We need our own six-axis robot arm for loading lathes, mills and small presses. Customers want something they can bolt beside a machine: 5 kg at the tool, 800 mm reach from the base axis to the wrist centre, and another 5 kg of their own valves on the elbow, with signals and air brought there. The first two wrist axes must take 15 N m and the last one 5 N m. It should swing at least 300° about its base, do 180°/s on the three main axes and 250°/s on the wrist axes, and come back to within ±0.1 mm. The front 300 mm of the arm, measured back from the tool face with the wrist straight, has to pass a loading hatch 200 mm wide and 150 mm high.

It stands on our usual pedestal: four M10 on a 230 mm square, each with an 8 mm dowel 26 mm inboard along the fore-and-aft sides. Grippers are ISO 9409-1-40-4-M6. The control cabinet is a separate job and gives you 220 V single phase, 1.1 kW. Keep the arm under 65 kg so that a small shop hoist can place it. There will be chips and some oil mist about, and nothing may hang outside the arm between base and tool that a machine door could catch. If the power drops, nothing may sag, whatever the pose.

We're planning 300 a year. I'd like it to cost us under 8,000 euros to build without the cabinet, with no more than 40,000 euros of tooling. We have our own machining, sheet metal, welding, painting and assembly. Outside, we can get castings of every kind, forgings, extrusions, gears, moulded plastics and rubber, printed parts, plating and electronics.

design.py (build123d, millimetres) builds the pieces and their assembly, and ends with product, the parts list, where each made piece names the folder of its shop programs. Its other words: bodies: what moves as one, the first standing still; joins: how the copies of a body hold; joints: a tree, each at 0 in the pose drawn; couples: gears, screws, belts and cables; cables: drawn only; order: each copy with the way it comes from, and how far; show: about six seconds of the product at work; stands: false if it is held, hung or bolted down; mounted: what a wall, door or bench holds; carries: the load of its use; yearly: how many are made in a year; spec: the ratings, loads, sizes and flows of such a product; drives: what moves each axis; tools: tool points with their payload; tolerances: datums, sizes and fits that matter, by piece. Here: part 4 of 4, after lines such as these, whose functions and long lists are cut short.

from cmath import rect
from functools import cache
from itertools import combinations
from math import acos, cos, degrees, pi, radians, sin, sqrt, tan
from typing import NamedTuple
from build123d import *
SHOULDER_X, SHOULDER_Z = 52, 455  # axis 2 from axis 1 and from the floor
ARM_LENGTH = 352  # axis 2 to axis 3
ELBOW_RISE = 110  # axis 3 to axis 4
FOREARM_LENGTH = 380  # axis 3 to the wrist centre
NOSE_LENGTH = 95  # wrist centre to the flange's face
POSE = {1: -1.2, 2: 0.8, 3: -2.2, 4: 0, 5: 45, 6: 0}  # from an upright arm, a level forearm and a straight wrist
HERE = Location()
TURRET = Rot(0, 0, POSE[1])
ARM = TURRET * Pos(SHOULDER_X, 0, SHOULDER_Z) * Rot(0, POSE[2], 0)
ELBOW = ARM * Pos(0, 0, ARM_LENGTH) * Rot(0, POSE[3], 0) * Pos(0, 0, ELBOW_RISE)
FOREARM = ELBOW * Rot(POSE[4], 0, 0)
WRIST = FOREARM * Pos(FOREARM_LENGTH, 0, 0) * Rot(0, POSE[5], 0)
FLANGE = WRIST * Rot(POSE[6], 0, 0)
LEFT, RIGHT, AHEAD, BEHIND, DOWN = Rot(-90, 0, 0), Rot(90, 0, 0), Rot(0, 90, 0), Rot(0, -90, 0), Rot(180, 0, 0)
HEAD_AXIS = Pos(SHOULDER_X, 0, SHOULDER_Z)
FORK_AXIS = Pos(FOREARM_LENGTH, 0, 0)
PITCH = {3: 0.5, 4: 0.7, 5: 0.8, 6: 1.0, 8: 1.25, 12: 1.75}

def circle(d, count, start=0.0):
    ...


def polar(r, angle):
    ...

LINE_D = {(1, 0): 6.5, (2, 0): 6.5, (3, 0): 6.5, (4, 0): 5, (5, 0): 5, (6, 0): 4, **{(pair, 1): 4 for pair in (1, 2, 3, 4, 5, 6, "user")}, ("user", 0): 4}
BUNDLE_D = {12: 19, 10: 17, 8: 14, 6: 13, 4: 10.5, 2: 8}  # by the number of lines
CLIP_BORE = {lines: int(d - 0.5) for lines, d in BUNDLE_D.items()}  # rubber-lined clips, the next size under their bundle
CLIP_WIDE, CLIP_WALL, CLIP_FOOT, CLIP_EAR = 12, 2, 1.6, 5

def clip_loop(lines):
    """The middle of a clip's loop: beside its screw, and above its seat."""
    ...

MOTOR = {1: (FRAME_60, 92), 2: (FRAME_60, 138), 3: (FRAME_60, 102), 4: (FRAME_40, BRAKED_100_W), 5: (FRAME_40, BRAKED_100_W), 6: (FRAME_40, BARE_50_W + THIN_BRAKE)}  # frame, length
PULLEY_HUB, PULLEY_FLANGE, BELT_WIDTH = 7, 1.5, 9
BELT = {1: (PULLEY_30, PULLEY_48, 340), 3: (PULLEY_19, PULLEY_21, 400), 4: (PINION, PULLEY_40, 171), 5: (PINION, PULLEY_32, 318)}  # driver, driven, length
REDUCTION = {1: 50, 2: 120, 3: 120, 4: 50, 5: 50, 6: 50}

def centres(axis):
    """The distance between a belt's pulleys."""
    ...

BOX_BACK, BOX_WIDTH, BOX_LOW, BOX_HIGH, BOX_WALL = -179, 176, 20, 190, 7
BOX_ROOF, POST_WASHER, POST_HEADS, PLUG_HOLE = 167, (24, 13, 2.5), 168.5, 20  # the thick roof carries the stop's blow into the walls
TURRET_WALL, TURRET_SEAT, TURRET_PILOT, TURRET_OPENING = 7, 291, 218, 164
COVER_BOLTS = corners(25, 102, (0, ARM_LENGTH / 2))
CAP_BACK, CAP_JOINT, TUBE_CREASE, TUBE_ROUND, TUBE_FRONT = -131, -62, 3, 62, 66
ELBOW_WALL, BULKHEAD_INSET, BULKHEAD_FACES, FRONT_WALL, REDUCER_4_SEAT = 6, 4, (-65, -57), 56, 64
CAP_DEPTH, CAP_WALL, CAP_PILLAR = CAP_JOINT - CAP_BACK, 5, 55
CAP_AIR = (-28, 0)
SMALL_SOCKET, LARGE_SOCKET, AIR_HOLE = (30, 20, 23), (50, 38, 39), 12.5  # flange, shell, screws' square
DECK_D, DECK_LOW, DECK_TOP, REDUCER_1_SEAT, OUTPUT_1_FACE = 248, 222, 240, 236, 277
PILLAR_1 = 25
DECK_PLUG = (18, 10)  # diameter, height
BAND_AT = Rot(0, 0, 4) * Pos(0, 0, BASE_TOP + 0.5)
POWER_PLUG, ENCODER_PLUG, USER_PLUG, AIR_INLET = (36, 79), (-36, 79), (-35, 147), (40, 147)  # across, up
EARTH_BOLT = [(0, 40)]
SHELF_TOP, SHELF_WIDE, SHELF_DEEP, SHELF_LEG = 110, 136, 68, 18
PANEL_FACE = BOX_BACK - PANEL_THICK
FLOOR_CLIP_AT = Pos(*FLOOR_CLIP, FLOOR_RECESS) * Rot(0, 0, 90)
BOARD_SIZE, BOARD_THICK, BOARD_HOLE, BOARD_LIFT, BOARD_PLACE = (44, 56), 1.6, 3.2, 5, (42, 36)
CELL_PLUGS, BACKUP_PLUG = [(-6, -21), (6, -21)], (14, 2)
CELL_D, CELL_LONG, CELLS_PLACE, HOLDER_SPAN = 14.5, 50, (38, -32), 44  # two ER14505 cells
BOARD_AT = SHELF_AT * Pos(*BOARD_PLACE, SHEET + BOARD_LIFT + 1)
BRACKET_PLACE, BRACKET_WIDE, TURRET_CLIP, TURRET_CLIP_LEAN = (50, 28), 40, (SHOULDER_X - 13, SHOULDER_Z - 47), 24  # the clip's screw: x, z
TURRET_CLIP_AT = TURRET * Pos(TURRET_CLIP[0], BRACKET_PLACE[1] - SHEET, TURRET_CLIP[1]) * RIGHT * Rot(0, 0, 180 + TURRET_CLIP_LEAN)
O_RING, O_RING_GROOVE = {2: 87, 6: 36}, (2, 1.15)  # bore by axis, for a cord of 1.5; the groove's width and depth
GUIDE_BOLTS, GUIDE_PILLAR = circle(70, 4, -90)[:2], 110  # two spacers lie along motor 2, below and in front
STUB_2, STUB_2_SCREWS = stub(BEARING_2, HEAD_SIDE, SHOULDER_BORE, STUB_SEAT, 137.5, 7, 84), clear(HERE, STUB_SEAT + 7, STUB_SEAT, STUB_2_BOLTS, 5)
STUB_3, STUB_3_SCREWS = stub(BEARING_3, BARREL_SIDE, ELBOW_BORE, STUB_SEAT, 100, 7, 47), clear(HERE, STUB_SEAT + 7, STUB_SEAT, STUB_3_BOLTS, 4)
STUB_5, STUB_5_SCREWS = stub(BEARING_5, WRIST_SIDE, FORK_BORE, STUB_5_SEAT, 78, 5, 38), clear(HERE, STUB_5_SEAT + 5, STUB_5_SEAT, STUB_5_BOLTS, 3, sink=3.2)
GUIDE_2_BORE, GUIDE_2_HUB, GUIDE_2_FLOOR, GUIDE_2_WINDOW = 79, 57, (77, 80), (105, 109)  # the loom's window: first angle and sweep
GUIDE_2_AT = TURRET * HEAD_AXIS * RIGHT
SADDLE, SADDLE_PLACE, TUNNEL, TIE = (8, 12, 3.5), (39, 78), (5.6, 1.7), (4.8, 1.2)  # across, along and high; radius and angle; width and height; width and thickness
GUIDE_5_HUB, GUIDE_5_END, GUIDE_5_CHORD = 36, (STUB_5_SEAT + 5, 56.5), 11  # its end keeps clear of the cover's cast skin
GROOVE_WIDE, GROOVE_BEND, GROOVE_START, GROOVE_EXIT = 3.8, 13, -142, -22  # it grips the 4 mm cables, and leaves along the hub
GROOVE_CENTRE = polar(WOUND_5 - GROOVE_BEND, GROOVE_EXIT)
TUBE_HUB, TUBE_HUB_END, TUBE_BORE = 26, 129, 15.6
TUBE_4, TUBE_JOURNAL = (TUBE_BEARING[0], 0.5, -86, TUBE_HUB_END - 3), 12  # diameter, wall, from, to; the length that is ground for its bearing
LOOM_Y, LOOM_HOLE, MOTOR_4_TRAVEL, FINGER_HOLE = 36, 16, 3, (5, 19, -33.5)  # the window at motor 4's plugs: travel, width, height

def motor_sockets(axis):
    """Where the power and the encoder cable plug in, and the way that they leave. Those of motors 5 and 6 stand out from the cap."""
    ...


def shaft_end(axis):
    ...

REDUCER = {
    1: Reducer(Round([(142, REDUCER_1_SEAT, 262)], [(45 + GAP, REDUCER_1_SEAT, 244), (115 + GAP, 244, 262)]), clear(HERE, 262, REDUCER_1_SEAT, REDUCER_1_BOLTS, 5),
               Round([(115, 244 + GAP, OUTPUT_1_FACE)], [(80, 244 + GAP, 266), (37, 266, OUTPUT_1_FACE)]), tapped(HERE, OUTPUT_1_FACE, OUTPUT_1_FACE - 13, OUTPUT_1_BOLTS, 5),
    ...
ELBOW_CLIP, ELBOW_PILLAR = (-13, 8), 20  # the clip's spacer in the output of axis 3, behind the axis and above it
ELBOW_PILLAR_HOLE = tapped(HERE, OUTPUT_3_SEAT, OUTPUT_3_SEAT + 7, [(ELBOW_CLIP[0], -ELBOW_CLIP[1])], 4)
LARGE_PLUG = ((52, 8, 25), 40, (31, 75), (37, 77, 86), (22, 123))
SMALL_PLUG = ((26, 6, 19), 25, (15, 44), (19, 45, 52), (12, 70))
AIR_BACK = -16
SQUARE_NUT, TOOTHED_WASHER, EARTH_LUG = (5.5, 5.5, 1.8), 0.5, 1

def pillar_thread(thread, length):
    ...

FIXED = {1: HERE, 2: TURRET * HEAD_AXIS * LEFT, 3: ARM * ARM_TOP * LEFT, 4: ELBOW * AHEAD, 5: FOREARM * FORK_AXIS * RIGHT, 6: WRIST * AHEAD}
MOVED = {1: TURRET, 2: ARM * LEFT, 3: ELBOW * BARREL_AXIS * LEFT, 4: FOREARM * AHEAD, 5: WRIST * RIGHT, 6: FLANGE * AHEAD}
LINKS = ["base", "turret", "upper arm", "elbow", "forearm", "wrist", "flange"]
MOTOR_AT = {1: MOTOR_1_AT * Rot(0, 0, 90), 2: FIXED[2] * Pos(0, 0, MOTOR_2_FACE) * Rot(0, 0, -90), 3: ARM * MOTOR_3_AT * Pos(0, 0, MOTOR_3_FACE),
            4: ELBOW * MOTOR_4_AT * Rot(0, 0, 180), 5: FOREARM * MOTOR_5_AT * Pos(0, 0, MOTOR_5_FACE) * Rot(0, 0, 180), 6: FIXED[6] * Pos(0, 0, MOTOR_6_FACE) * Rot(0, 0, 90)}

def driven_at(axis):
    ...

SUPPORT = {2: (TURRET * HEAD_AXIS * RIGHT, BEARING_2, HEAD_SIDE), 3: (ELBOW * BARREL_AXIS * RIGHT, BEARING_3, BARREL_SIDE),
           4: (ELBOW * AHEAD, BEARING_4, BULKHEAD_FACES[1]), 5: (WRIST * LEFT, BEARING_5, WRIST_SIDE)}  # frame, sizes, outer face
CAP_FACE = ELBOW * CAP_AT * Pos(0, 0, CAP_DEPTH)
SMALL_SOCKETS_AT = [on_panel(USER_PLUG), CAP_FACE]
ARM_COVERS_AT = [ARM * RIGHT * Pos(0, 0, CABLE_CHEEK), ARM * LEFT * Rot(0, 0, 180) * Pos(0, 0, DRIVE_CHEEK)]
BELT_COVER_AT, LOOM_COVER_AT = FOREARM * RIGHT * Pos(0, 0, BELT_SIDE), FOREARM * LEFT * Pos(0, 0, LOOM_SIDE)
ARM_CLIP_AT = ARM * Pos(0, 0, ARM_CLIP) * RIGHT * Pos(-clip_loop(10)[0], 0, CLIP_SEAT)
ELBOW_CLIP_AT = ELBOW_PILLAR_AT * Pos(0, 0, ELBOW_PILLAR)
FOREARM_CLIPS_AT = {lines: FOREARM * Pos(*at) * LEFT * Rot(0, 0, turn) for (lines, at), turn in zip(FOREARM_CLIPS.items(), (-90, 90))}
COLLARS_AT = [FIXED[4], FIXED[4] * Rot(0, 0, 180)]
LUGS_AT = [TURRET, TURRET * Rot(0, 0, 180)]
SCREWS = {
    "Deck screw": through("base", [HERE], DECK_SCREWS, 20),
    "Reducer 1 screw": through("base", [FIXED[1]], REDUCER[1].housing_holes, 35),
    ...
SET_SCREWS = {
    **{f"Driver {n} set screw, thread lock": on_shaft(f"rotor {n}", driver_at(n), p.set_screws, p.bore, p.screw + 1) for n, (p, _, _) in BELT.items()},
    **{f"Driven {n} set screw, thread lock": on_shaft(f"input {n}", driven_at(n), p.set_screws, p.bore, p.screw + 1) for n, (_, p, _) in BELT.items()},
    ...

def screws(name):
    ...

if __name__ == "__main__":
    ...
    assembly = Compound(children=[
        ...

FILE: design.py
        *screws("Motor 2 screw"),  # Motor 2 screw
        *screws("Reducer 2 screw"),  # Reducer 2 screw
        *screws("Generator 2 screw, thread lock"),  # Generator 2 screw, thread lock
        *screws("Output 2 screw"),  # Output 2 screw
        *screws("Drive plate screw"),  # Drive plate screw
        *screws("Shoulder stub screw"),  # Shoulder stub screw
        *screws("Elbow stub screw"),  # Elbow stub screw
        *screws("Reducer 3 screw"),  # Reducer 3 screw
        *screws("Motor 3 screw"),  # Motor 3 screw
        *screws("Plate 3 screw"),  # Plate 3 screw
        *screws("Pad screw, thread lock"),  # Pad screw, thread lock
        *screws("Arm clamp screw, thread lock"),  # Arm clamp screw, thread lock
        *screws("Arm cover screw"),  # Arm cover screw
        *screws("Output 3 screw"),  # Output 3 screw
        *screws("Elbow clamp screw, thread lock"),  # Elbow clamp screw, thread lock
        *screws("Reducer 4 screw"),  # Reducer 4 screw
        *screws("Bulkhead screw"),  # Bulkhead screw
        *screws("Motor 4 screw, thread lock"),  # Motor 4 screw, thread lock
        *screws("Collar screw"),  # Collar screw
        *screws("Rear cap screw"),  # Rear cap screw
        *screws("Tool socket screw, thread lock"),  # Tool socket screw, thread lock
        *screws("Output 4 screw"),  # Output 4 screw
        *screws("Root screw"),  # Root screw
        *screws("Reducer 5 screw"),  # Reducer 5 screw
        *screws("Motor 5 screw"),  # Motor 5 screw
        *screws("Plate 5 screw"),  # Plate 5 screw
        *screws("Wrist stub screw, thread lock"),  # Wrist stub screw, thread lock
        *screws("Forearm clamp screw, thread lock"),  # Forearm clamp screw, thread lock
        *screws("Side cover screw"),  # Side cover screw
        *screws("Output 5 screw"),  # Output 5 screw
        *screws("Motor 6 screw"),  # Motor 6 screw
        *screws("Reducer 6 screw"),  # Reducer 6 screw
        *screws("Generator 6 screw, thread lock"),  # Generator 6 screw, thread lock
        *screws("Tool flange screw"),  # Tool flange screw
        *screws("Shaft set screw, thread lock"),  # Shaft set screw, thread lock
        *screws("Collar set screw, thread lock"),  # Collar set screw, thread lock
        *screws("Driver 1 set screw, thread lock"),  # Driver 1 set screw, thread lock
        *screws("Driver 3 set screw, thread lock"),  # Driver 3 set screw, thread lock
        *screws("Driver 4 set screw, thread lock"),  # Driver 4 set screw, thread lock
        *screws("Driver 5 set screw, thread lock"),  # Driver 5 set screw, thread lock
        *screws("Driven 1 set screw, thread lock"),  # Driven 1 set screw, thread lock
        *screws("Driven 3 set screw, thread lock"),  # Driven 3 set screw, thread lock
        *screws("Driven 4 set screw, thread lock"),  # Driven 4 set screw, thread lock
        *screws("Driven 5 set screw, thread lock"),  # Driven 5 set screw, thread lock
        *screws("Zero 2 set screw, thread lock"),  # Zero 2 set screw, thread lock
        *screws("Zero 3 set screw, thread lock"),  # Zero 3 set screw, thread lock
        *screws("Zero 5 set screw, thread lock"),  # Zero 5 set screw, thread lock
    ])

# ---------------------------------------------------------------- the product

TEAL, BLACK, BARE = "#3fb8a4 paint", "#262626 paint", "aluminium"
CAST, BAR = "aluminium A356", "aluminium 6061-T6"


def made(name, material, finish):
    return {name: {"folder": name.lower().replace(" ", "_"), "material": material, "finish": finish}}


def bought(name, what, material, finish, grams=None, threads=()):
    return {name: {"bought": what, "material": material, "finish": finish, **({"grams": grams} if grams else {}), **({"threads": list(threads)} if threads else {})}}


def xyz(vector):
    return [round(v, 5) for v in vector]


def point(frame, *at):
    return xyz((frame * Pos(*at)).position)


def way(frame, *along):
    return xyz(((frame * Pos(*(along or (0, 0, 1)))).position - frame.position).normalized())


def thread(d, pitch, start, end, male=False):
    return {"male": male, "d": d, "pitch": pitch, "from": start, "to": end}


def threads_of(holes):
    return [thread(holes.d, PITCH[holes.d], point(place, 0, 0, 0), point(place, 0, 0, -holes.depth)) for place in holes.places()]


def pillar_threads(d, length):
    return [thread(d, PITCH[d], [0, 0, 0], [0, 0, -1.5 * d], True), *threads_of(pillar_thread(d, length))]


def coupling(socket, plug, male):
    return [thread(socket[1], 1.5, [0, 0, plug[0][1]], [0, 0, 16], male)]


# By axis: watts, N m at the motor, its brake's N m, grams; the reducer's size, kind, peak N m, grams and highest mean N m; degrees a second
SERVO = {1: (400, 1.27, 0, 1300), 2: (600, 1.91, 2.0, 2200), 3: (200, 0.64, 1.3, 1250), 4: (100, 0.32, 0.32, 650), 5: (100, 0.32, 0.32, 650), 6: (50, 0.16, 0.2, 420)}
GEAR = {1: (32, "hollow shaft", 281, 4500, 140), 2: (32, "short cup", 247, 2400, 151), 3: (20, "input shaft", 113, 1400, 64), 4: (17, "hollow shaft", 44, 1000, 34),
        5: (17, "input shaft", 44, 650, 34), 6: (14, "cup", 18, 520, 6.9)}
SPEED = {1: 220, 2: 220, 3: 220, 4: 290, 5: 337, 6: 540}
# The controller's limits. Past them the buffer stops axis 1, the pads stop axes 2 and 3 both ways, and two pins stop axis 4; on axis 5, the nose meets the fork's throat.
# Axis 3 has its 180 degrees about a forearm that points 3.5 degrees up. Beyond 80 degrees forward, the controller also keeps a rolled forearm and a bent wrist off the shoulder.
RANGE = {1: (-170, 170), 2: (-75, 95), 3: (-93.5, 86.5), 4: (-170, 170), 5: (-120, 120), 6: (-360, 360)}
AXES = range(1, 7)
BEARINGS = {"Shoulder": ("ball bearing 6818-2RS 90x115x13", 280), "Elbow": ("ball bearing 6911-2RS 55x80x13", 185), "Wrist": ("ball bearing 6809-2RS 45x58x7", 40)}


def ratio(axis):
    return REDUCTION[axis] * (BELT[axis][1].teeth / BELT[axis][0].teeth if axis in BELT else 1)


def drive_pieces(n):
    watts, torque, brake, grams = SERVO[n]
    size, kind, _, weight, _ = GEAR[n]
    motor = f"AC servo motor 220 V {watts} W {torque} N m 3000 rpm (5000 at most), {MOTOR[n][0].side} frame, shaft seal, 17-bit absolute encoder" + (f", 24 V brake {brake} N m" if brake else "")
    motor += f", thin brake type, {MOTOR[n][1]} long" * (n == 6)
    gear = f"strain wave reducer size {size} ratio {REDUCTION[n]}, {kind} unit with crossed roller bearing and seals"
    return (bought(f"Motor {n}", motor, "steel", "#2b2b2e paint", 0.75 * grams) | bought(f"Rotor {n}", motor, "steel", "steel", 0.25 * grams, threads_of(shaft_end(n)))
            | bought(f"Reducer {n}", gear, "steel", "steel", 0.5 * weight, threads_of(REDUCER[n].housing_holes) if n == 4 else ())
            | bought(f"Reducer output {n}", gear, "steel", "steel", 0.35 * weight, threads_of(REDUCER[n].output_holes) + (threads_of(ELBOW_PILLAR_HOLE) if n == 3 else []))
            | bought(f"Wave generator {n}", gear, "steel", "steel", 0.15 * weight))


PIECES = {}
for names, material, finish in (
        (["Base", "Turret", "Upper arm", "Arm cover", "Elbow housing", "Rear cap", "Forearm", "Belt cover", "Loom cover", "Wrist housing"], CAST, TEAL),
        (["Collar half", "Roll flange"], BAR, TEAL),
        (["Roll ring", "Wrist adaptor"], BAR, BLACK),
        (["Turret disc", "Shoulder adaptor", "Shoulder stub", "Elbow stub", "Wrist stub", "Bulkhead", "Large motor plate", "Small motor plate", "Base motor pulley", "Base pulley",
          "Elbow motor pulley", "Elbow pulley", "Small motor pulley", "Roll pulley", "Wrist pulley"], BAR, BARE),
        (["Deck", "Drive plate", "Hollow shaft"], "steel C45", "blackened steel"),
        (["Stop post", "Lug"], "steel C45", TEAL),
        (["Panel"], "steel DC01", TEAL),
        (["Band"], "steel DC01", BLACK),
        (["Floor cover", "Battery shelf", "Loom bracket"], "galvanised steel DX51D", "zinc steel"),
        (["Tool flange"], "stainless steel 303", "stainless steel"),
        (["Cable tube"], "stainless steel 304", "stainless steel"),
        (["Cable sleeve"], "acetal (POM)", "white plastic"),
        (["Cell holder", "Shoulder guide", "Wrist guide"], "PA12", "black plastic"),
        (["Buffer", "Stop pad", "Elbow pad"], "TPU", "black rubber"),
        (["Arm gasket", "Forearm gasket", "Cap gasket", "Panel gasket", "Floor gasket"], "foam", "black rubber"),
        (["Battery board"], "FR4", "green plastic")):
    for name in names:
        PIECES |= made(name, material, finish)
for n in AXES:
    PIECES |= drive_pieces(n)
for n, (pulley, _, length) in BELT.items():
    PIECES |= bought(f"Belt {n}", f"toothed belt HTD {length}-{pulley.pitch}M-{BELT_WIDTH}, {pulley.pitch} mm pitch", "rubber", "black rubber")
for name, (what, grams) in BEARINGS.items():
    PIECES |= bought(f"{name} bearing outer ring", what, "steel", "steel", 0.65 * grams) | bought(f"{name} bearing inner ring", what, "steel", "steel", 0.35 * grams)
PIECES |= {name: {"bought": f"ISO4762 M{f.thread}x{f.length}", "finish": "blackened steel"} for name, f in SCREWS.items()}
PIECES |= {name: {"bought": f"ISO4026 M{f.thread}x{f.length}", "finish": "blackened steel"} for name, f in SET_SCREWS.items()}
PIECES |= {name: {"bought": what} for name, what in {
    "Shaft bearing outer ring": "BEARING 6805", "Shaft bearing inner ring": "BEARING 6805", "Tube bearing outer ring": "BEARING 6803", "Tube bearing inner ring": "BEARING 6803",
    "Post washer": "ISO7089 M12", "Shoulder O-ring": f"ORING {O_RING[2]}x1.5", "Wrist O-ring": f"ORING {O_RING[6]}x1.5",
    "Deck dowel": "ISO2338 6x16", "Turret dowel": "ISO2338 6x16", "Drive plate dowel": "ISO2338 5x14", "Root dowel": "ISO2338 4x24", "Band nut": "ISO4032 M3",
    "Earth stud": "STUD M4x12", "Earth nut": "ISO10511 M4", "Shelf stud": "STUD M3x10", "Shelf nut": "ISO10511 M3",
    "Air fitting nut": "ISO4035 M12x1",
    "Floor clinch nut": "CLINCH M4", "Bracket clinch nut": "CLINCH M4", "Shelf clinch nut": "CLINCH M3", "Board standoff": "STANDOFF M3x8"}.items()}
CLIPS = {"Trunk clip": 12, "Shoulder clip": 10, "Elbow clip": 8, "Forearm clip": 4, "Wrist clip": 2}
for name, lines in CLIPS.items():
    PIECES |= bought(name, f"rubber-lined P-clip DIN 3016, {CLIP_BORE[lines]} mm, for M4", "steel", "black rubber", 2 + CLIP_BORE[lines] // 3)
PIECES |= (bought("Large socket", "circular connector 40 poles 500 V 10 A, panel socket with pins, key position N", "aluminium", "nickel", 80, coupling(LARGE_SOCKET, LARGE_PLUG, True))
           | bought("Large plug", "circular connector 40 poles 500 V 10 A, female plug with cable end, key position N", "aluminium", "#77797c plastic", 260, coupling(LARGE_SOCKET, LARGE_PLUG, False))
           | bought("Encoder socket", "circular connector 40 poles 60 V 3 A, female panel socket, key position W", "aluminium", "nickel", 80, coupling(LARGE_SOCKET, LARGE_PLUG, True))
           | bought("Encoder plug", "circular connector 40 poles 60 V 3 A, plug with pins and cable end, key position W", "aluminium", "#77797c plastic", 260, coupling(LARGE_SOCKET, LARGE_PLUG, False))
           | bought("Small socket", "circular connector 12 poles 60 V 3 A, keyed panel socket", "aluminium", "nickel", 20, coupling(SMALL_SOCKET, SMALL_PLUG, True))
           | bought("Small plug", "circular connector 12 poles 60 V 3 A, keyed plug with cable end", "aluminium", "#77797c plastic", 45, coupling(SMALL_SOCKET, SMALL_PLUG, False))
           | bought("Air fitting", "push-in bulkhead union for 4 mm hose, 10 bar", "brass", "black plastic", 18, [thread(12, 1, [0, 0, 0], [0, 0, AIR_BACK], True)])
           | bought("Release ring", "push-in bulkhead union for 4 mm hose, 10 bar", "acetal (POM)", "#1f5fd0 plastic", 1)
           | bought("Encoder cell", "lithium cell ER14505 3.6 V 2.6 Ah with lead and keyed plug", "steel", "#1668b8 plastic", 19)
           | bought("Motor 4 nut", "square nut DIN 562 M3", "steel", "zinc steel", 0.3, [thread(3, PITCH[3], [0, 0, 0], [0, 0, SQUARE_NUT[2]])])
           | bought("Pad sleeve", "flanged compression limiter M4 x 4.5", "steel", "blackened steel", 0.7)
           | bought("Tube mouth", f"end bush for {TUBE_4[0]} mm tube", "PA6", "black plastic", 0.5)
           | bought("Bulkhead grommet", f"split cable grommet, {CLIP_BORE[6]} mm bore, for a {LOOM_HOLE} mm hole in an 8 mm wall", "rubber", "black rubber", 2)
           | bought("Cable tie", f"cable tie {TIE[0]} mm, heat-stabilised", "PA6", "black plastic", 0.5)
           | bought("Blanking plug", f"blind grommet for a {PLUG_HOLE} mm hole in an 8 mm wall", "rubber", "black rubber", 2)
           | bought("Deck plug", f"cup plug for an {DECK_PLUG[0]} mm hole, {DECK_PLUG[1]} high", "rubber", "black rubber", 2)
           | bought("Stop pin", "hardened dowel pin ISO 8734 16x40", "steel", "steel", 63)
           | bought("Roll stop pin", "hardened dowel pin ISO 8734 5x12", "steel", "steel", 2)
           | bought("Flange dowel", "diamond locating pin 6 x 10, hardened, press shank and slip-fit tip", "steel", "steel", 2)
           | bought("Lug pin", "heavy spring pin ISO 8752 10x22", "steel", "blackened steel", 8)
           | bought("Earth toothed washer", "toothed lock washer DIN 6798 A4.3", "steel", "zinc steel", 0.1)
           | bought("Earth lug", "crimp ring terminal M4", "copper", "tin", 1)
           | bought("Motor pillar", f"hexagon spacer M5 x {PILLAR_1}, male and female", "steel", "zinc steel", 9, pillar_threads(5, PILLAR_1))
           | bought("Cap pillar", f"hexagon spacer M4 x {CAP_PILLAR}, male and female", "steel", "zinc steel", 17, pillar_threads(4, CAP_PILLAR))
           | bought("Guide pillar", f"hexagon spacer M4 x {GUIDE_PILLAR}, male and female", "steel", "zinc steel", 36, pillar_threads(4, GUIDE_PILLAR))
           | bought("Clip pillar", f"hexagon spacer M4 x {ELBOW_PILLAR}, male and female", "steel", "zinc steel", 6, pillar_threads(4, ELBOW_PILLAR)))

COUNT = {name: len(f.places) for name, f in (SCREWS | SET_SCREWS).items()} | {
    "Deck plug": 6, "Band nut": 2, "Shelf clinch nut": 2, "Board standoff": 4, "Encoder cell": 2, "Motor pillar": 4, "Post washer": 2, "Blanking plug": 2, "Lug pin": 4, "Guide pillar": 2, "Roll stop pin": 2,
    "Shelf stud": 3, "Shelf nut": 3, "Pad sleeve": 4, "Cap pillar": 4, "Motor 4 nut": 4, "Lug": 2, "Arm gasket": 2, "Arm cover": 2, "Collar half": 2, "Forearm gasket": 2}


def every(*names):
    """The copies of these pieces; a name that ends in its number stands for that one."""
    return [copy for name in names for copy in ([name] if name not in PIECES else [f"{name}-{k + 1}" for k in range(COUNT.get(name, 1))])]


BODIES = {
    "base": every("Base"),
    "turret": every("Reducer output 1", "Turret disc", "Turret dowel", "Cable sleeve", "Loom bracket", "Bracket clinch nut", "Trunk clip-2", "Turret", "Lug", "Lug pin", "Stop pin", "Buffer", "Shoulder adaptor",
                    "Shoulder O-ring", "Motor 2", "Reducer 2", "Shoulder bearing outer ring", "Guide pillar", "Shoulder guide", "Cable tie"),
    "upper arm": every("Upper arm", "Reducer output 2", "Drive plate", "Drive plate dowel", "Shoulder stub", "Shoulder bearing inner ring", "Stop pad", "Elbow pad", "Pad sleeve", "Arm gasket", "Arm cover",
                       "Shoulder clip", "Large motor plate-2", "Motor 3", "Belt 3", "Reducer 3", "Elbow stub", "Elbow bearing inner ring"),
    "elbow": every("Elbow housing", "Reducer output 3", "Elbow bearing outer ring", "Bulkhead", "Bulkhead grommet", "Cap pillar", "Cap gasket", "Rear cap", "Motor 4", "Motor 4 nut", "Belt 4", "Shaft bearing outer ring", "Reducer 4",
                   "Collar half", "Small socket-2", "Small plug-2", "Air fitting-2", "Release ring-2", "Air fitting nut-2", "Clip pillar", "Elbow clip", "Roll stop pin-1"),
    "forearm": every("Forearm", "Reducer output 4", "Roll flange", "Cable tube", "Tube mouth", "Tube bearing inner ring", "Roll ring", "Root dowel", "Forearm gasket", "Belt cover", "Loom cover", "Small motor plate", "Motor 5", "Belt 5",
                     "Reducer 5", "Wrist stub", "Wrist bearing inner ring", "Roll stop pin-2", "Forearm clip", "Wrist clip"),
    "wrist": every("Wrist housing", "Reducer output 5", "Wrist bearing outer ring", "Wrist guide", "Wrist adaptor", "Wrist O-ring", "Motor 6", "Reducer 6"),
    "flange": every("Tool flange", "Flange dowel", "Reducer output 6"),
    "rotor 1": every("Rotor 1", "Base motor pulley"), "input 1": every("Wave generator 1", "Base pulley"),
    "rotor 2": every("Rotor 2", "Wave generator 2"),
    "rotor 3": every("Rotor 3", "Elbow motor pulley"), "input 3": every("Wave generator 3", "Elbow pulley"),
    "rotor 4": every("Rotor 4", "Small motor pulley-1"), "input 4": every("Wave generator 4", "Hollow shaft", "Shaft bearing inner ring", "Roll pulley", "Tube bearing outer ring"),
    "rotor 5": every("Rotor 5", "Small motor pulley-2"), "input 5": every("Wave generator 5", "Wrist pulley"),
    "rotor 6": every("Rotor 6", "Wave generator 6"),
}
for name, fastening in (SCREWS | SET_SCREWS).items():
    BODIES[fastening.body] += every(name)

PULLEYS = {1: ("Base motor pulley-1", "Base pulley-1"), 3: ("Elbow motor pulley-1", "Elbow pulley-1"), 4: ("Small motor pulley-1", "Roll pulley-1"), 5: ("Small motor pulley-2", "Wrist pulley-1")}
JOINTS, COUPLES, DRIVES = [], [], []
for n in AXES:
    axis = way(FIXED[n], 0, 0, -1 if n == 5 else 1)
    hinge = {"type": "hinge", "on": LINKS[n - 1], "axis": axis}
    JOINTS.append({"name": f"axis {n}", "moves": LINKS[n], "at": point(FIXED[n], 0, 0, REDUCER[n].housing.outside[0][1]), "range": [end - POSE[n] for end in RANGE[n]], **hinge})
    JOINTS.append({"name": f"motor {n}", "moves": f"rotor {n}", "at": point(MOTOR_AT[n], 0, 0, 0), **hinge})
    generator = f"input {n}" if n in BELT else f"motor {n}"
    COUPLES.append({"follows": generator, "drive": f"axis {n}", "ratio": -REDUCTION[n], "between": every(f"Wave generator {n}", f"Reducer output {n}"), "unit": True})
    if n in BELT:
        JOINTS.append({"name": generator, "moves": generator, "at": point(driven_at(n), 0, 0, 0), **hinge})
        COUPLES.append({"follows": f"motor {n}", "drive": generator, "between": list(PULLEYS[n]), "belt": f"Belt {n}-1"})
    rated = min(SERVO[n][1] * ratio(n) * (0.75 if n in BELT else 0.8), GEAR[n][4])
    DRIVES.append({"joint": f"axis {n}", "by": every(f"Motor {n}", f"Rotor {n}"), "rated": int(rated), "peak": int(min(3 * rated, GEAR[n][2])), "speed": SPEED[n], "brake": bool(SERVO[n][2])})

JOINS = [
    # dowels, clinch nuts and studs are drawn at their holes' sizes; their interference is their maker's
    ["Deck dowel-1", "Base-1", "press"], ["Turret dowel-1", "Turret disc-1", "press"], ["Drive plate dowel-1", "Upper arm-1", "press"], ["Root dowel-1", "Forearm-1", "press"],
    ["Stop pin-1", "Lug-1", "press"], ["Roll stop pin-1", "Reducer 4-1", "press"], ["Roll stop pin-2", "Roll flange-1", "press"], ["Flange dowel-1", "Reducer output 6-1", "press"],
    *[[pin, "Turret-1", "press"] for pin in every("Lug pin")],
    *[[plug, "Deck-1", "press"] for plug in every("Deck plug")],
    *[[nut, sheet, "press"] for name, sheet in (("Floor clinch nut", "Floor cover-1"), ("Bracket clinch nut", "Loom bracket-1"), ("Shelf clinch nut", "Battery shelf-1"), ("Board standoff", "Battery shelf-1")) for nut in every(name)],
    *[[stud, "Panel-1", "press"] for stud in every("Earth stud", "Shelf stud")],
    *[[f"{name} bearing inner ring-1", f"{name} stub-1", "press"] for name in BEARINGS],
    # a retaining compound that lets go under a puller
    *[[f"{name} bearing outer ring-1", seat, "glue"] for name, seat in (("Shoulder", "Turret-1"), ("Elbow", "Elbow housing-1"), ("Shaft", "Bulkhead-1"), ("Tube", "Roll pulley-1"), ("Wrist", "Wrist housing-1"))],
    ["Shaft bearing inner ring-1", "Hollow shaft-1", "glue"], ["Tube bearing inner ring-1", "Cable tube-1", "glue"], ["Tube mouth-1", "Cable tube-1", "glue"],
    ["Buffer-1", "Stop pin-1", "glue"], ["Wrist guide-1", "Wrist housing-1", "glue"], ["Cable tie-1", "Shoulder guide-1", "tie"],
    ["Band-1", "Deck-1", "clamp"], ["Collar half-1", "Reducer 4-1", "clamp"], ["Collar half-2", "Reducer 4-1", "clamp"], ["Cable tube-1", "Roll flange-1", "glue"],
]

# ---------------------------------------------------------------- order of assembly


def put(names, frame, travel, side=1):
    """One step: these pieces come in along the frame's z."""
    return {"put": [copy for name in names.split(", ") for copy in ([name] if name.startswith("@") else every(name))], "from": way(frame, 0, 0, side), "travel": travel}


def first(*names):
    return {"put": every(*names)}


def drive(name, reach=2):
    """The steps that drive these screws, one for each way that they point."""
    fastening, steps = SCREWS.get(name) or SET_SCREWS[name], {}
    for copy, place in zip(every(name), fastening.places):
        steps.setdefault(tuple(round(v, 4) for v in way(place)), []).append(copy)
    return [{"put": names, "from": list(along), "travel": fastening.length + reach} for along, names in steps.items()]


def group(name, *steps):
    return {"group": name, "steps": flat(steps)}


def flat(steps):
    return [step for item in steps for step in (item if isinstance(item, list) else [item])]


def reducer(n):
    return f"Reducer {n}, Reducer output {n}" + f", Wave generator {n}" * (n in BELT)


def belt(n):
    """An endless belt under a cover is slipped over its pulleys with the motor slid in, and tensioned before the motor's screws are drawn up; "wound" stands for that"""
    return {"put": every(f"Belt {n}"), "in_place": "wound"}


def motor_on_plate(n, plate):
    return group(f"motor {n}", first(plate), put(f"Motor {n}, Rotor {n}", MOTOR_AT[n], 40, -1), drive(f"Motor {n} screw"), put(PULLEYS[n][0], MOTOR_AT[n], 30), drive(f"Driver {n} set screw, thread lock"))


def motor_on_adaptor(n, plate, ring):
    return group(f"motor {n}", first(plate), put(f"Motor {n}, Rotor {n}", MOTOR_AT[n], 40, -1), drive(f"Motor {n} screw"), put(ring, MOTOR_AT[n], 10),
                 put(f"Wave generator {n}", MOTOR_AT[n], 30), drive(f"Generator {n} screw, thread lock"))


def support(name, n):
    frame = SUPPORT[n][0]
    return [group(f"stub {n}", first(f"{name} stub"), put(f"{name} bearing outer ring, {name} bearing inner ring", frame, 20, -1)), put(f"@stub {n}", frame, 60), *drive(f"{name} stub screw" + ", thread lock" * (n == 5))]


def fitted(k, socket_screw):
    """The small socket and the air fitting, on the panel (1) or the rear cap (2)."""
    at = SMALL_SOCKETS_AT[k - 1]
    return [put(f"Small socket-{k}", at, 20), *drive(socket_screw), put(f"Air fitting-{k}, Release ring-{k}", at, 25), put(f"Air fitting nut-{k}", at, 15, -1)]


ORDER = flat([
    # base and axis 1
    first("Base"), put("Deck dowel", HERE, 15), put("Stop post", HERE, 20),
    put("Post washer", HERE, 10, -1), drive("Post screw"), put("Blanking plug", HERE, 10, -1), put("Deck", HERE, 60), drive("Deck screw"),
    group("reducer 1", first(*reducer(1).split(", ")), put("Base pulley", HERE, 30, -1), drive("Driven 1 set screw, thread lock")),
    put("@reducer 1", HERE, 80), drive("Reducer 1 screw"), put("Turret disc", HERE, 20), drive("Disc screw"), put("Turret dowel", HERE, 15), put("Cable sleeve", HERE, 100), drive("Sleeve screw, thread lock"),
    put("Band", HERE, 80), drive("Band screw, thread lock"), put("Band nut", BAND_AT * LEFT, 8),
    group("bracket", first("Loom bracket"), put("Bracket clinch nut", TURRET_CLIP_AT, 5, -1)), put("@bracket", HERE, 20), drive("Bracket screw, thread lock"),
    group("turret", first("Turret"), put("Lug pin-1, Lug pin-2", LUGS_AT[0] * AHEAD, 15), put("Lug pin-3, Lug pin-4", LUGS_AT[1] * AHEAD, 15),
          group("front lug", first("Lug-1"), put("Stop pin", HERE, 20, -1), put("Buffer", HERE, 30, -1)), put("@front lug", LUGS_AT[0] * AHEAD, 15), put("Lug-2", LUGS_AT[1] * AHEAD, 15), drive("Lug screw")),
    put("@turret", HERE, 140), drive("Turret screw"), put("Deck plug", HERE, 20, -1), put("Motor pillar", HERE, 12, -1),
    # belt 1 is slid up onto the reducer's pulley, and the motor's pulley rises into its loop; a spring balance on the plate tensions it
    put("Belt 1", HERE, 30, -1), motor_on_plate(1, "Large motor plate-1"), {"put": ["@motor 1"], "path": [[0, 0, -60], [-50, 0, 0], [0, 0, -180]]}, drive("Plate 1 screw", DECK_LOW),
    # the loom is fed up through the sleeve and out of the open head, and is clipped there
    {"put": ["Trunk clip-2"], "path": [[0, -3, 0], [25, 0, 45], [0, -90, 0]]}, drive("Turret clamp screw, thread lock", 90),
    # upper arm and axis 2
    group("upper arm", first("Upper arm"), put("Stop pad", ARM, 160, -1), put("Elbow pad", ARM, 140),
          put("Pad sleeve-1, Pad sleeve-2", ARM, 160, -1), put("Pad sleeve-3, Pad sleeve-4", ARM, 140), drive("Pad screw, thread lock"), put("Drive plate dowel", MOVED[2], 15)),
    put("@upper arm", ARM, 160),
    motor_on_adaptor(2, "Shoulder adaptor", "Shoulder O-ring"), put("@motor 2", FIXED[2], 190), put(reducer(2), FIXED[2], 60), drive("Reducer 2 screw"),
    put("Drive plate", FIXED[2], 20), drive("Output 2 screw"), drive("Drive plate screw"), put("Guide pillar", GUIDE_2_AT, 150),
    # motor 2 is plugged in, and the stub and the guide are slid on over the loom
    support("Shoulder", 2), put("Shoulder guide", GUIDE_2_AT, 70), drive("Guide screw, thread lock"), {"put": every("Cable tie"), "in_place": "tied"},
    # elbow and axis 3
    put("Elbow housing", ELBOW, 130),
    group("reducer 3", first(*reducer(3).split(", ")), put("Elbow pulley", FIXED[3], 30), drive("Driven 3 set screw, thread lock")),
    put("@reducer 3", FIXED[3], 60), drive("Reducer 3 screw"), drive("Output 3 screw"),
    put("Clip pillar", ELBOW_CLIP_AT, 140), put("Elbow clip", ELBOW_CLIP_AT, 120), drive("Elbow clamp screw, thread lock", 120), support("Elbow", 3),
    motor_on_plate(3, "Large motor plate-2"), put("@motor 3", FIXED[3], 130), drive("Plate 3 screw"), belt(3),
    # forearm and wrist, on the bench
    group("forearm",
          first("Forearm"), put("Root dowel", MOVED[4], 15, -1), put("Roll ring", MOVED[4], 25, -1),
          group("reducer 4", first(*reducer(4).split(", ")), put("Roll stop pin-1", MOVED[4], 10),
                group("roll flange", first("Roll flange"), put("Roll stop pin-2", MOVED[4], 10, -1)), put("@roll flange", MOVED[4], 10), drive("Output 4 screw"),
                put("Hollow shaft", MOVED[4], 20, -1), drive("Shaft set screw, thread lock"), put("Cable tube", MOVED[4], 230, -1)),
          put("@reducer 4", MOVED[4], 40, -1), drive("Root screw"), put("Wrist housing", MOVED[4], 100),
          group("reducer 5", first(*reducer(5).split(", ")), put("Wrist pulley", FIXED[5], 30), drive("Driven 5 set screw, thread lock")),
          put("@reducer 5", FIXED[5], 50), drive("Reducer 5 screw"), drive("Output 5 screw"), put("Wrist guide", FIXED[5], 40, -1), support("Wrist", 5),
          motor_on_plate(5, "Small motor plate"), put("@motor 5", FIXED[5], 130), drive("Plate 5 screw"), belt(5),
          motor_on_adaptor(6, "Wrist adaptor", "Wrist O-ring"), put("@motor 6", FIXED[6], 80),
          group("reducer 6", first(*reducer(6).split(", ")), put("Flange dowel", FIXED[6], 10)),
          put("@reducer 6", FIXED[6], 30), drive("Reducer 6 screw"), put("Tool flange", FIXED[6], 10), drive("Tool flange screw")),
    put("@forearm", FIXED[4], 180), drive("Reducer 4 screw"),
    # axis 4's motor
    group("bulkhead", first("Bulkhead"), put("Shaft bearing outer ring, Shaft bearing inner ring", FIXED[4], 12), put("Bulkhead grommet", FIXED[4], 12, -1),
          put("Motor 4, Rotor 4", FIXED[4], 35), drive("Motor 4 screw, thread lock"), put("Motor 4 nut", FIXED[4], 100), put("Small motor pulley-1", FIXED[4], 30, -1), drive("Driver 4 set screw, thread lock")),
    put("@bulkhead", FIXED[4], 140, -1), drive("Bulkhead screw"), put("Roll pulley", FIXED[4], 30, -1), drive("Driven 4 set screw, thread lock"),
    put("Tube bearing outer ring, Tube bearing inner ring", FIXED[4], 12, -1), put("Tube mouth", FIXED[4], 5, -1), belt(4), put("Cap pillar", FIXED[4], 10, -1),
    # loom, panel and covers
    put("Shoulder clip", ARM * RIGHT, 30), drive("Arm clamp screw, thread lock"), put("Forearm clip, Wrist clip", FOREARM * LEFT, 50), drive("Forearm clamp screw, thread lock", 40),
    group("floor", first("Floor cover"), put("Floor clinch nut", HERE, 5, -1), put("Trunk clip-1", HERE, 10), drive("Floor clamp screw, thread lock")),
    put("Floor gasket", HERE, 10, -1), put("@floor", HERE, 30, -1), drive("Floor screw, thread lock"),
    group("panel", first("Panel"), put("Earth stud, Shelf stud", BEHIND, 15), put("Large socket, Encoder socket", BEHIND, 20), drive("Large socket screw, thread lock"), fitted(1, "User socket screw, thread lock"),
          put("Earth toothed washer", AHEAD, 12), put("Earth lug", AHEAD, 12), put("Earth nut", AHEAD, 12),
          group("shelf", first("Battery shelf"), put("Board standoff", HERE, 12, -1), put("Shelf clinch nut", HERE, 5, -1)), put("@shelf", AHEAD, 30), put("Shelf nut", AHEAD, 10),
          put("Battery board", HERE, 10), drive("Board screw, thread lock"), put("Encoder cell-1", HERE, 18), put("Encoder cell-2", HERE, 18), put("Cell holder", HERE, 18), drive("Holder screw, thread lock")),
    put("Panel gasket", BEHIND, 15), put("@panel", BEHIND, 90), drive("Panel screw, thread lock"),
    group("rear cap", first("Rear cap"), fitted(2, "Tool socket screw, thread lock")), put("Cap gasket", CAP_FACE, 80), put("@rear cap", CAP_FACE, 70), drive("Rear cap screw"),
    put("Collar half-1", COLLARS_AT[0] * LEFT, 60), put("Collar half-2", COLLARS_AT[1] * LEFT, 60), drive("Collar screw"), drive("Collar set screw, thread lock"),
    # the zeros are set with pins, whose holes are then closed
    *[drive(f"Zero {n} set screw, thread lock") for n in (2, 3, 5)],
    *[put(f"Arm {name}-{k + 1}", at, 35) for name in ("gasket", "cover") for k, at in enumerate(ARM_COVERS_AT)], drive("Arm cover screw"),
    put("Forearm gasket-1", BELT_COVER_AT, 20), put("Belt cover", BELT_COVER_AT, 20), put("Forearm gasket-2", LOOM_COVER_AT, 20), put("Loom cover", LOOM_COVER_AT, 20), drive("Side cover screw"),
    put("Large plug, Encoder plug, Small plug-1", BEHIND, 15), put("Small plug-2", CAP_FACE, 15),
])

# ---------------------------------------------------------------- the loom

# Supply rails, all from the control cabinet (220 V single phase, 1.1 kW), which also holds the six servo drives, the brake relays and the stop circuit:
#   motor phases   6 x (U, V, W, earth), 220 V: power plug (10 A a pole)
#                  axes 1 to 3 in 0.5 mm2: 2.8, 4.0 and 1.6 A rated, 8.4, 5.6 and 4.8 A at the drives' limits; 4 and 5 in 0.25 mm2: 1.1 and 3.3 A; 6 in 0.14 mm2: 0.6 and 1.8 A
#   brakes         24 V, 0.2 to 0.4 A each, one relay output for each of axes 2 to 6; two more cores in that motor's power cable: power plug, 34 of whose 40 poles are taken
#   encoders       5 V, 0.1 A each, and one RS-485 pair each, to the encoder input of that axis' drive: encoder plug
#   backup         3.6 V, 0.5 mA, from each cell through its fuse and diode on the battery board to the encoder socket, and on in two more cores of each encoder cable
#   user           24 V, 1.5 A, eight cores of 0.14 mm2 from the panel's small plug to the elbow's, and one 4 mm air hose
# The cabinet fuses the mains and the 24 V, and each drive limits its motor's current and heat.
# The two-channel stop button on the cabinet and pendant gives a stop of category 1: the drives brake all six axes, and after 0.5 s the safety relay drops their contactors and the brake relays.
# Without power, the spring-applied brakes hold axes 2 to 6. Axis 1 stands upright and has none: the drives' break contacts short the motors' phases, so that it runs down. The arm has no fan and no other sensor.
# Earth runs from the power socket to the panel's stud, and in each power cable to its motor's frame, which earths the link that it is screwed to.
# The links are closed: the motors' heat leaves through their flanges into the castings.
# The loom is fed on from joint to joint as the arm is built, with the motors' plugs off, and is gripped on both sides of each joint. The motors' plugs and the ties along the bundles aren't drawn

X, Y, Z = Vector(1, 0, 0), Vector(0, 1, 0), Vector(0, 0, 1)
FRAMES = dict(zip(LINKS, (HERE, TURRET, ARM, ELBOW, FOREARM, WRIST, FLANGE)))
SOCKET_BACK = PANEL_FACE + 12
U_TURN, U_TURN_X = LOOM_Y / 2, TUBE_4[2] - 2
SADDLE_LOOM = GUIDE_2_FLOOR[1] + SADDLE[2] + CLIP_BORE[10] / 2
WINDING_2 = (56, 60, 60, 60)  # the clock springs' radii, 60 degrees apart; they close on their hubs at one end of the range and open at the other
WINDING_5 = (35.5, 36.5, 36.5, 35, 32.5, 29, 24.5)
# The shoulder's spring feeds a greased bow in the cheek, which is drawn straight with the arm forward and folds to an S with the arm back
CHEEK_BOW = (26, -85, 150)
# Past the clip, motor 3's cables turn round the cover's post and go down through the window: the turn's radius, and each row's place in the window
RETURN_3, RETURN_3_WINDOW = 20.5, [(31, -62, 214), (25, -62, 222)]
# Between motor 2 and the guide's sleeve the lines lie side by side, at these angles
CRESCENT = {("user", 0): 131, ("user", 1): 139, (5, 1): 155, (6, 1): 161.5, (5, 0): 168.8, (3, 0): 178.2, (4, 0): 187.6, (6, 0): 194.9, (4, 1): 201.4, (3, 1): 207.9}


def via(link, at, along):
    return [link, point(FRAMES[link], *at), way(FRAMES[link], *along)]


def clipped(link, clip, lines, along, across):
    """The stations at both ends of a clip."""
    beside, above = clip_loop(lines)
    middle = (FRAMES[link].inverse() * clip * Pos(beside, 0, above)).position
    return [(link, middle + along * (end * CLIP_WIDE / 2), along, across) for end in (-1, 1)]


def wound(link, frame, r, angle, height):
    """A station on the way clockwise round the frame's z."""
    at = frame * Rot(0, 0, angle) * Pos(r, 0, height)
    return link, at.position, -at.y_axis.direction, at.z_axis.direction


@cache
def bundle(pairs):
    """Each line's place in a round bundle, in which they push each other apart."""
    lines = sorted((line for line in LINE_D if line[0] in pairs), key=LINE_D.get, reverse=True)
    at = {line: rect(2 * sqrt(k + 0.5), 2.4 * k) for k, line in enumerate(lines)}
    for _ in range(200):
        for a, b in combinations(lines, 2):
            apart = at[a] - at[b]
            push = apart * max((LINE_D[a] + LINE_D[b]) / 2 / abs(apart) - 1, 0) / 2
            at[a], at[b] = at[a] + push, at[b] - push
        at = {line: p * min(1, (BUNDLE_D[len(lines)] - LINE_D[line]) / 2 / abs(p)) for line, p in at.items()}
    return at

# Each stretch of the loom: its pairs of lines, and its stations (link, place, way, a way across)
LOOM = [
    ((2, 3, 4, 5, 6, "user"), [
        *clipped("base", FLOOR_CLIP_AT, 12, X, Y), ("base", (0, 0, 75), Z, Y), ("turret", (0, 0, TURRET_SEAT + 3), Z, Y), *clipped("turret", TURRET_CLIP_AT, 12, Z.rotate(Axis.Y, -TURRET_CLIP_LEAN), Y)]),
    ((3, 4, 5, 6, "user"), [
        wound("turret", HEAD_AXIS * RIGHT, *SADDLE_PLACE, SADDLE_LOOM),
        *[wound(link, frame, r, -60 * k, SADDLE_LOOM) for k, (r, (link, frame)) in enumerate(zip(WINDING_2, [("turret", HEAD_AXIS * RIGHT)] * 2 + [("upper arm", RIGHT)] * 2))],
        ("upper arm", (-24, -SADDLE_LOOM, 54), X + 0.8 * Z, -Y), ("upper arm", CHEEK_BOW, Z, -Y), *clipped("upper arm", ARM_CLIP_AT, 10, Z, -Y)]),
    ((4, 5, 6, "user"), [
        ("upper arm", (0, -96, ARM_LENGTH - 22), Z, X), ("upper arm", (0, -70, ARM_LENGTH + 4), Y, X),
        ("elbow", (0, -38, -8 - ELBOW_RISE), Y - 0.75 * Z, X), ("elbow", (1, -4, -23 - ELBOW_RISE), Y, X), *clipped("elbow", ELBOW_CLIP_AT, 8, Z, X)]),
    ((5, 6, "user"), [
        ("elbow", (-4, 26, -48), Z - 0.25 * X + 0.15 * Y, Y), *[("elbow", (x, LOOM_Y, 0), -X, Y) for x in (BULKHEAD_FACES[1] + 4, BULKHEAD_FACES[0] - 2)]]),
    ((5, 6), [
        *[("elbow", (U_TURN_X - U_TURN * sin(radians(a)), U_TURN * (1 + cos(radians(a))), 0), -X.rotate(Axis.Z, a), Z) for a in (0, 60, 120, 180)],
        ("forearm", (TUBE_HUB_END + 2, 0, 0), X, Z), *clipped("forearm", FOREARM_CLIPS_AT[4], 4, X, Z)]),
]


def in_bundle(line, pairs, stations):
    place = bundle(pairs)[line]
    sides = [along.cross(across).normalized() for _, _, along, across in stations]
    return [via(link, Vector(at) + side.cross(along).normalized() * place.real + side * place.imag, along) for (link, at, along, _), side in zip(stations, sides)]


def past_motor_2(line):
    """Along the motor's back, through the guide's window, and into the bundle."""
    angle, axis = CRESCENT[line], HEAD_AXIS * RIGHT
    x, z = polar((GUIDE_2_BORE - LINE_D[line]) / 2 - 0.3, angle)
    along = [via("turret", (SHOULDER_X + x, y, SHOULDER_Z + z), -Y) for y in (-40, -64)]
    return [via("turret", (SHOULDER_X - 35, -6, SHOULDER_Z + 0.85 * z - 3), Z * (0.7 + z / 50) - Y), *along, *in_bundle(line, LOOM[1][0], [wound("turret", axis, SADDLE_PLACE[0] - 1.5, max(angle - 55, 100), SADDLE_LOOM)])]


def trunk(line):
    stations = []
    for k, (pairs, stretch) in enumerate(LOOM):
        if line[0] in pairs:
            stations += (past_motor_2(line) if k == 1 else []) + in_bundle(line, pairs, stretch)
    return stations


def round_wrist(row):
    """Motor 6's two cables lie one on the other from the last clip to the guide's groove, and turn down in the guide."""
    height, bend = GUIDE_5_END[0] + 2.2 + 4.1 * (1 - row), GROOVE_BEND + 4.1 * (1 - row)
    outer = [wound("forearm", FORK_AXIS * LEFT, r, 90 - 60 * k, height) for k, r in enumerate(WINDING_5[:4])]
    inner = [wound("wrist", LEFT, r, -150 - POSE[5] - 60 * k, height) for k, r in enumerate(WINDING_5[4:])]
    groove = [wound("wrist", LEFT * Pos(*GROOVE_CENTRE), GROOVE_BEND, angle, height) for angle in (GROOVE_EXIT, (GROOVE_EXIT + GROOVE_START) / 2, GROOVE_START)]
    clip = [via(link, at + Y * (2 - 4 * row), along) for link, at, along, _ in clipped("forearm", FOREARM_CLIPS_AT[2], 2, X, Y)]
    _, at, along, _ = groove[-1]
    return [via("forearm", (FOREARM_LENGTH - centres(5), 44 - 4 * row, -25), X + 0.25 * Y), *clip, via("forearm", (FOREARM_LENGTH - 38, height, -29), X - 0.3 * Z),
            *[via(*station[:3]) for station in outer + inner + groove], via("wrist", at + (along - Y) * bend, -Y)]


def back_to_motor_3(row):
    y, post = 5.5 * row - 80.5, COVER_BOLTS[0][1]
    turn = [via("upper arm", (RETURN_3 * (1 - cos(radians(a))), y, post + RETURN_3 * sin(radians(a))), Z.rotate(Axis.Y, a)) for a in (0, 90, 180)]
    return [*turn, via("upper arm", RETURN_3_WINDOW[row], Y - Z - 0.4 * X)]


def branch(pair, row):
    """From where a cable leaves the others to just before its end."""
    side = 9 * (row - 0.5)
    if pair == "user":  # a loop that lets the rear cap come 100 off the elbow
        up = 1 - 2 * row
        loop = [((-92, 33, 19 * up), (-1, -0.5, up)), ((-101, 8, 35 * up), (-0.1, -1, 0)), ((-96, -32, 35 * up), (0.2, -1, 0)), ((-88, -58, 18 * up), (0.1, 0, -up))]
        end = [((-98, -34, -3), (-0.3, 1, 0))] if row == 0 else [((-94, -44, 0), (-0.7, 1, 0.2))]
        return [via("elbow", *station) for station in loop + end]
    return {
        1: [via("base", (-10, 74 * (1 - 2 * row), 28), X), via("base", (centres(1) - side, 33.5, 85), Z)],
        2: [via("turret", (SHOULDER_X - 42, 20 + side, SHOULDER_Z), Z), via("turret", (SHOULDER_X - 19 + side / 2, 6 + side, SHOULDER_Z + 37), X - 0.7 * Y + 0.3 * Z), via("turret", (SHOULDER_X + side, -34, SHOULDER_Z + 33.5), -Y)],
        3: [*back_to_motor_3(row), via("upper arm", (-side, -12, ARM_LENGTH - centres(3) - 33.5), Y)],
        4: [via("elbow", (10, -12 - side, -52), Z - Y), via("elbow", (-18, -centres(4) - side, -25), -X)],
        5: [],
        6: round_wrist(row),
    }[pair]


def service_loop(side, out=0.0, up=0.0):
    """The slack that lets the panel come 90 off the base with its cables on; out and up place a cable in its bundle."""
    y = side * (68 + out)
    return [via("base", (up - 42, y, 62), -Z), via("base", (-72, y, 32 - up), -X), via("base", (-101 - 0.8 * out, side * 36, 28 - 0.8 * up), -Y * side)]


def cable(d, finish, *points):
    return {"d": d, "finish": finish, "through": list(points)}


def motor_cable(axis, row):
    """Row 0 is a motor's power and brake cable, row 1 its encoder's."""
    (y, z), (out, up), side = (POWER_PLUG, ENCODER_PLUG)[row], circle(16, 6)[axis - 1], 1 - 2 * row
    start = [via("base", (SOCKET_BACK, y + side * out, z + up), X), *service_loop(side, out, up)[:1 if axis == 1 else 3]]
    at, along = motor_sockets(axis)[row]
    end = [LINKS[axis - 1], point(MOTOR_AT[axis], *at), way(MOTOR_AT[axis], *-Vector(along))]
    return cable(LINE_D[axis, row], ("#e07818 plastic", "#2f7d3a plastic")[row], *start, *trunk((axis, row)), *branch(axis, row), end)


def user_line(row):
    """Row 0 is the user's cable, row 1 the air hose."""
    (y, z), start, end = ((USER_PLUG, SOCKET_BACK, via("elbow", (CAP_BACK + 12, -3, 0), Y / 2 - X)), (AIR_INLET, PANEL_FACE - AIR_BACK, via("elbow", (CAP_BACK - AIR_BACK, *CAP_AIR), -X)))[row]
    down = [via("base", (-90, y, z), X), *service_loop(2 * row - 1)]
    return cable(LINE_D["user", row], ("black rubber", "#1f5fd0 plastic")[row], via("base", (start, y, z), X), *down, *trunk(("user", row)), *branch("user", row), end)


def on_board(x, y):
    return ["base", point(BOARD_AT, x, y, BOARD_THICK + 6), xyz(-Z)]


def cell_lead(k):
    y, plug = CELLS_PLACE[1] + (k - 0.5) * CELL_D, on_board(*CELL_PLUGS[k])
    front = BOX_BACK + CELLS_PLACE[0] + CELL_LONG / 2
    return cable(1.6, "#c0281e plastic", via("base", (front, y, SHELF_TOP + CELL_D / 2), X), via("base", (front + 10, y, SHELF_TOP + 18), Z),
                 via("base", (plug[1][0], plug[1][1] - 14, SHELF_TOP + 28), Y), plug)


BACKUP_PLUG_AT = on_board(*BACKUP_PLUG)[1]
CABLES = [
    *[motor_cable(n, row) for n in AXES for row in (0, 1)], user_line(0), user_line(1), cell_lead(0), cell_lead(1),
    cable(3, "black rubber", ["base", BACKUP_PLUG_AT, xyz(Z)], via("base", (-114, BACKUP_PLUG_AT[1], 138), X), via("base", (-102, 25, 122), -Z),
          via("base", (-125, -20, 92), -X - Y / 2), via("base", (SOCKET_BACK, *ENCODER_PLUG), -X)),
    cable(3, "#b8c020 plastic", via("base", (SOCKET_BACK, *POWER_PLUG), X), via("base", (-155, 24, 84), -Y), via("base", (BOX_BACK + 8, 0, 74), -Z - X / 2), via("base", (BOX_BACK + 3, 0, EARTH_BOLT[0][1] + 14), -Z)),
]

SHOW = [
    {"move": {"axis 1": -70, "axis 2": 35, "axis 3": 10, "axis 5": 0, "axis 6": -90}, "seconds": 1.1},
    {"move": {"axis 2": 60, "axis 3": 5, "axis 5": -20}, "seconds": 0.7},
    {"move": {"axis 2": 10, "axis 3": -25, "axis 5": 40}, "seconds": 0.8},
    {"move": {"axis 1": 20, "axis 4": 160, "axis 5": 10, "axis 6": 90}, "seconds": 1.1},
    {"move": {"axis 1": 105, "axis 2": 45, "axis 3": 20, "axis 4": 0, "axis 5": -20, "axis 6": 270}, "seconds": 1.3},
    {"move": {f"axis {n}": 0 for n in AXES}, "seconds": 1.3},
]

product = {
    "name": "Six-axis industrial robot arm, 5 kg, 800 mm",
    "yearly": 300,
    "pieces": PIECES,
    "bodies": BODIES,
    "joins": JOINS,
    "joints": JOINTS,
    "couples": COUPLES,
    "drives": DRIVES,
    "tools": [{"on": "Tool flange-1", "at": point(FLANGE, NOSE_LENGTH, 0, 0), "payload_kg": 5}],
    "carries": [{"on": ["Elbow housing-1"], "newtons": 50}],  # the user's 5 kg on the elbow's ribs
    "tolerances": {f"{name} stub": {"features": [{"at": [stub.outside[0][0] / 2, 0, stub.outside[0][2] - 3], "size": "js6"}]} for name, stub in zip(BEARINGS, (STUB_2, STUB_3, STUB_5))},
    "cables": CABLES,
    "order": ORDER,
    "show": SHOW,
    "stands": False,
    "mounted": ["Base-1"],
    "spec": {"grams": 56000, "volts": 220, "watts": 1100, "mates": [["Tool flange-1", "PCD 40"], ["Base-1", "holes 230"]],
             "loads": [{"joint": f"axis {n}", "newton_metres": moment} for n, moment in ((4, 15), (5, 15), (6, 5))]},
}
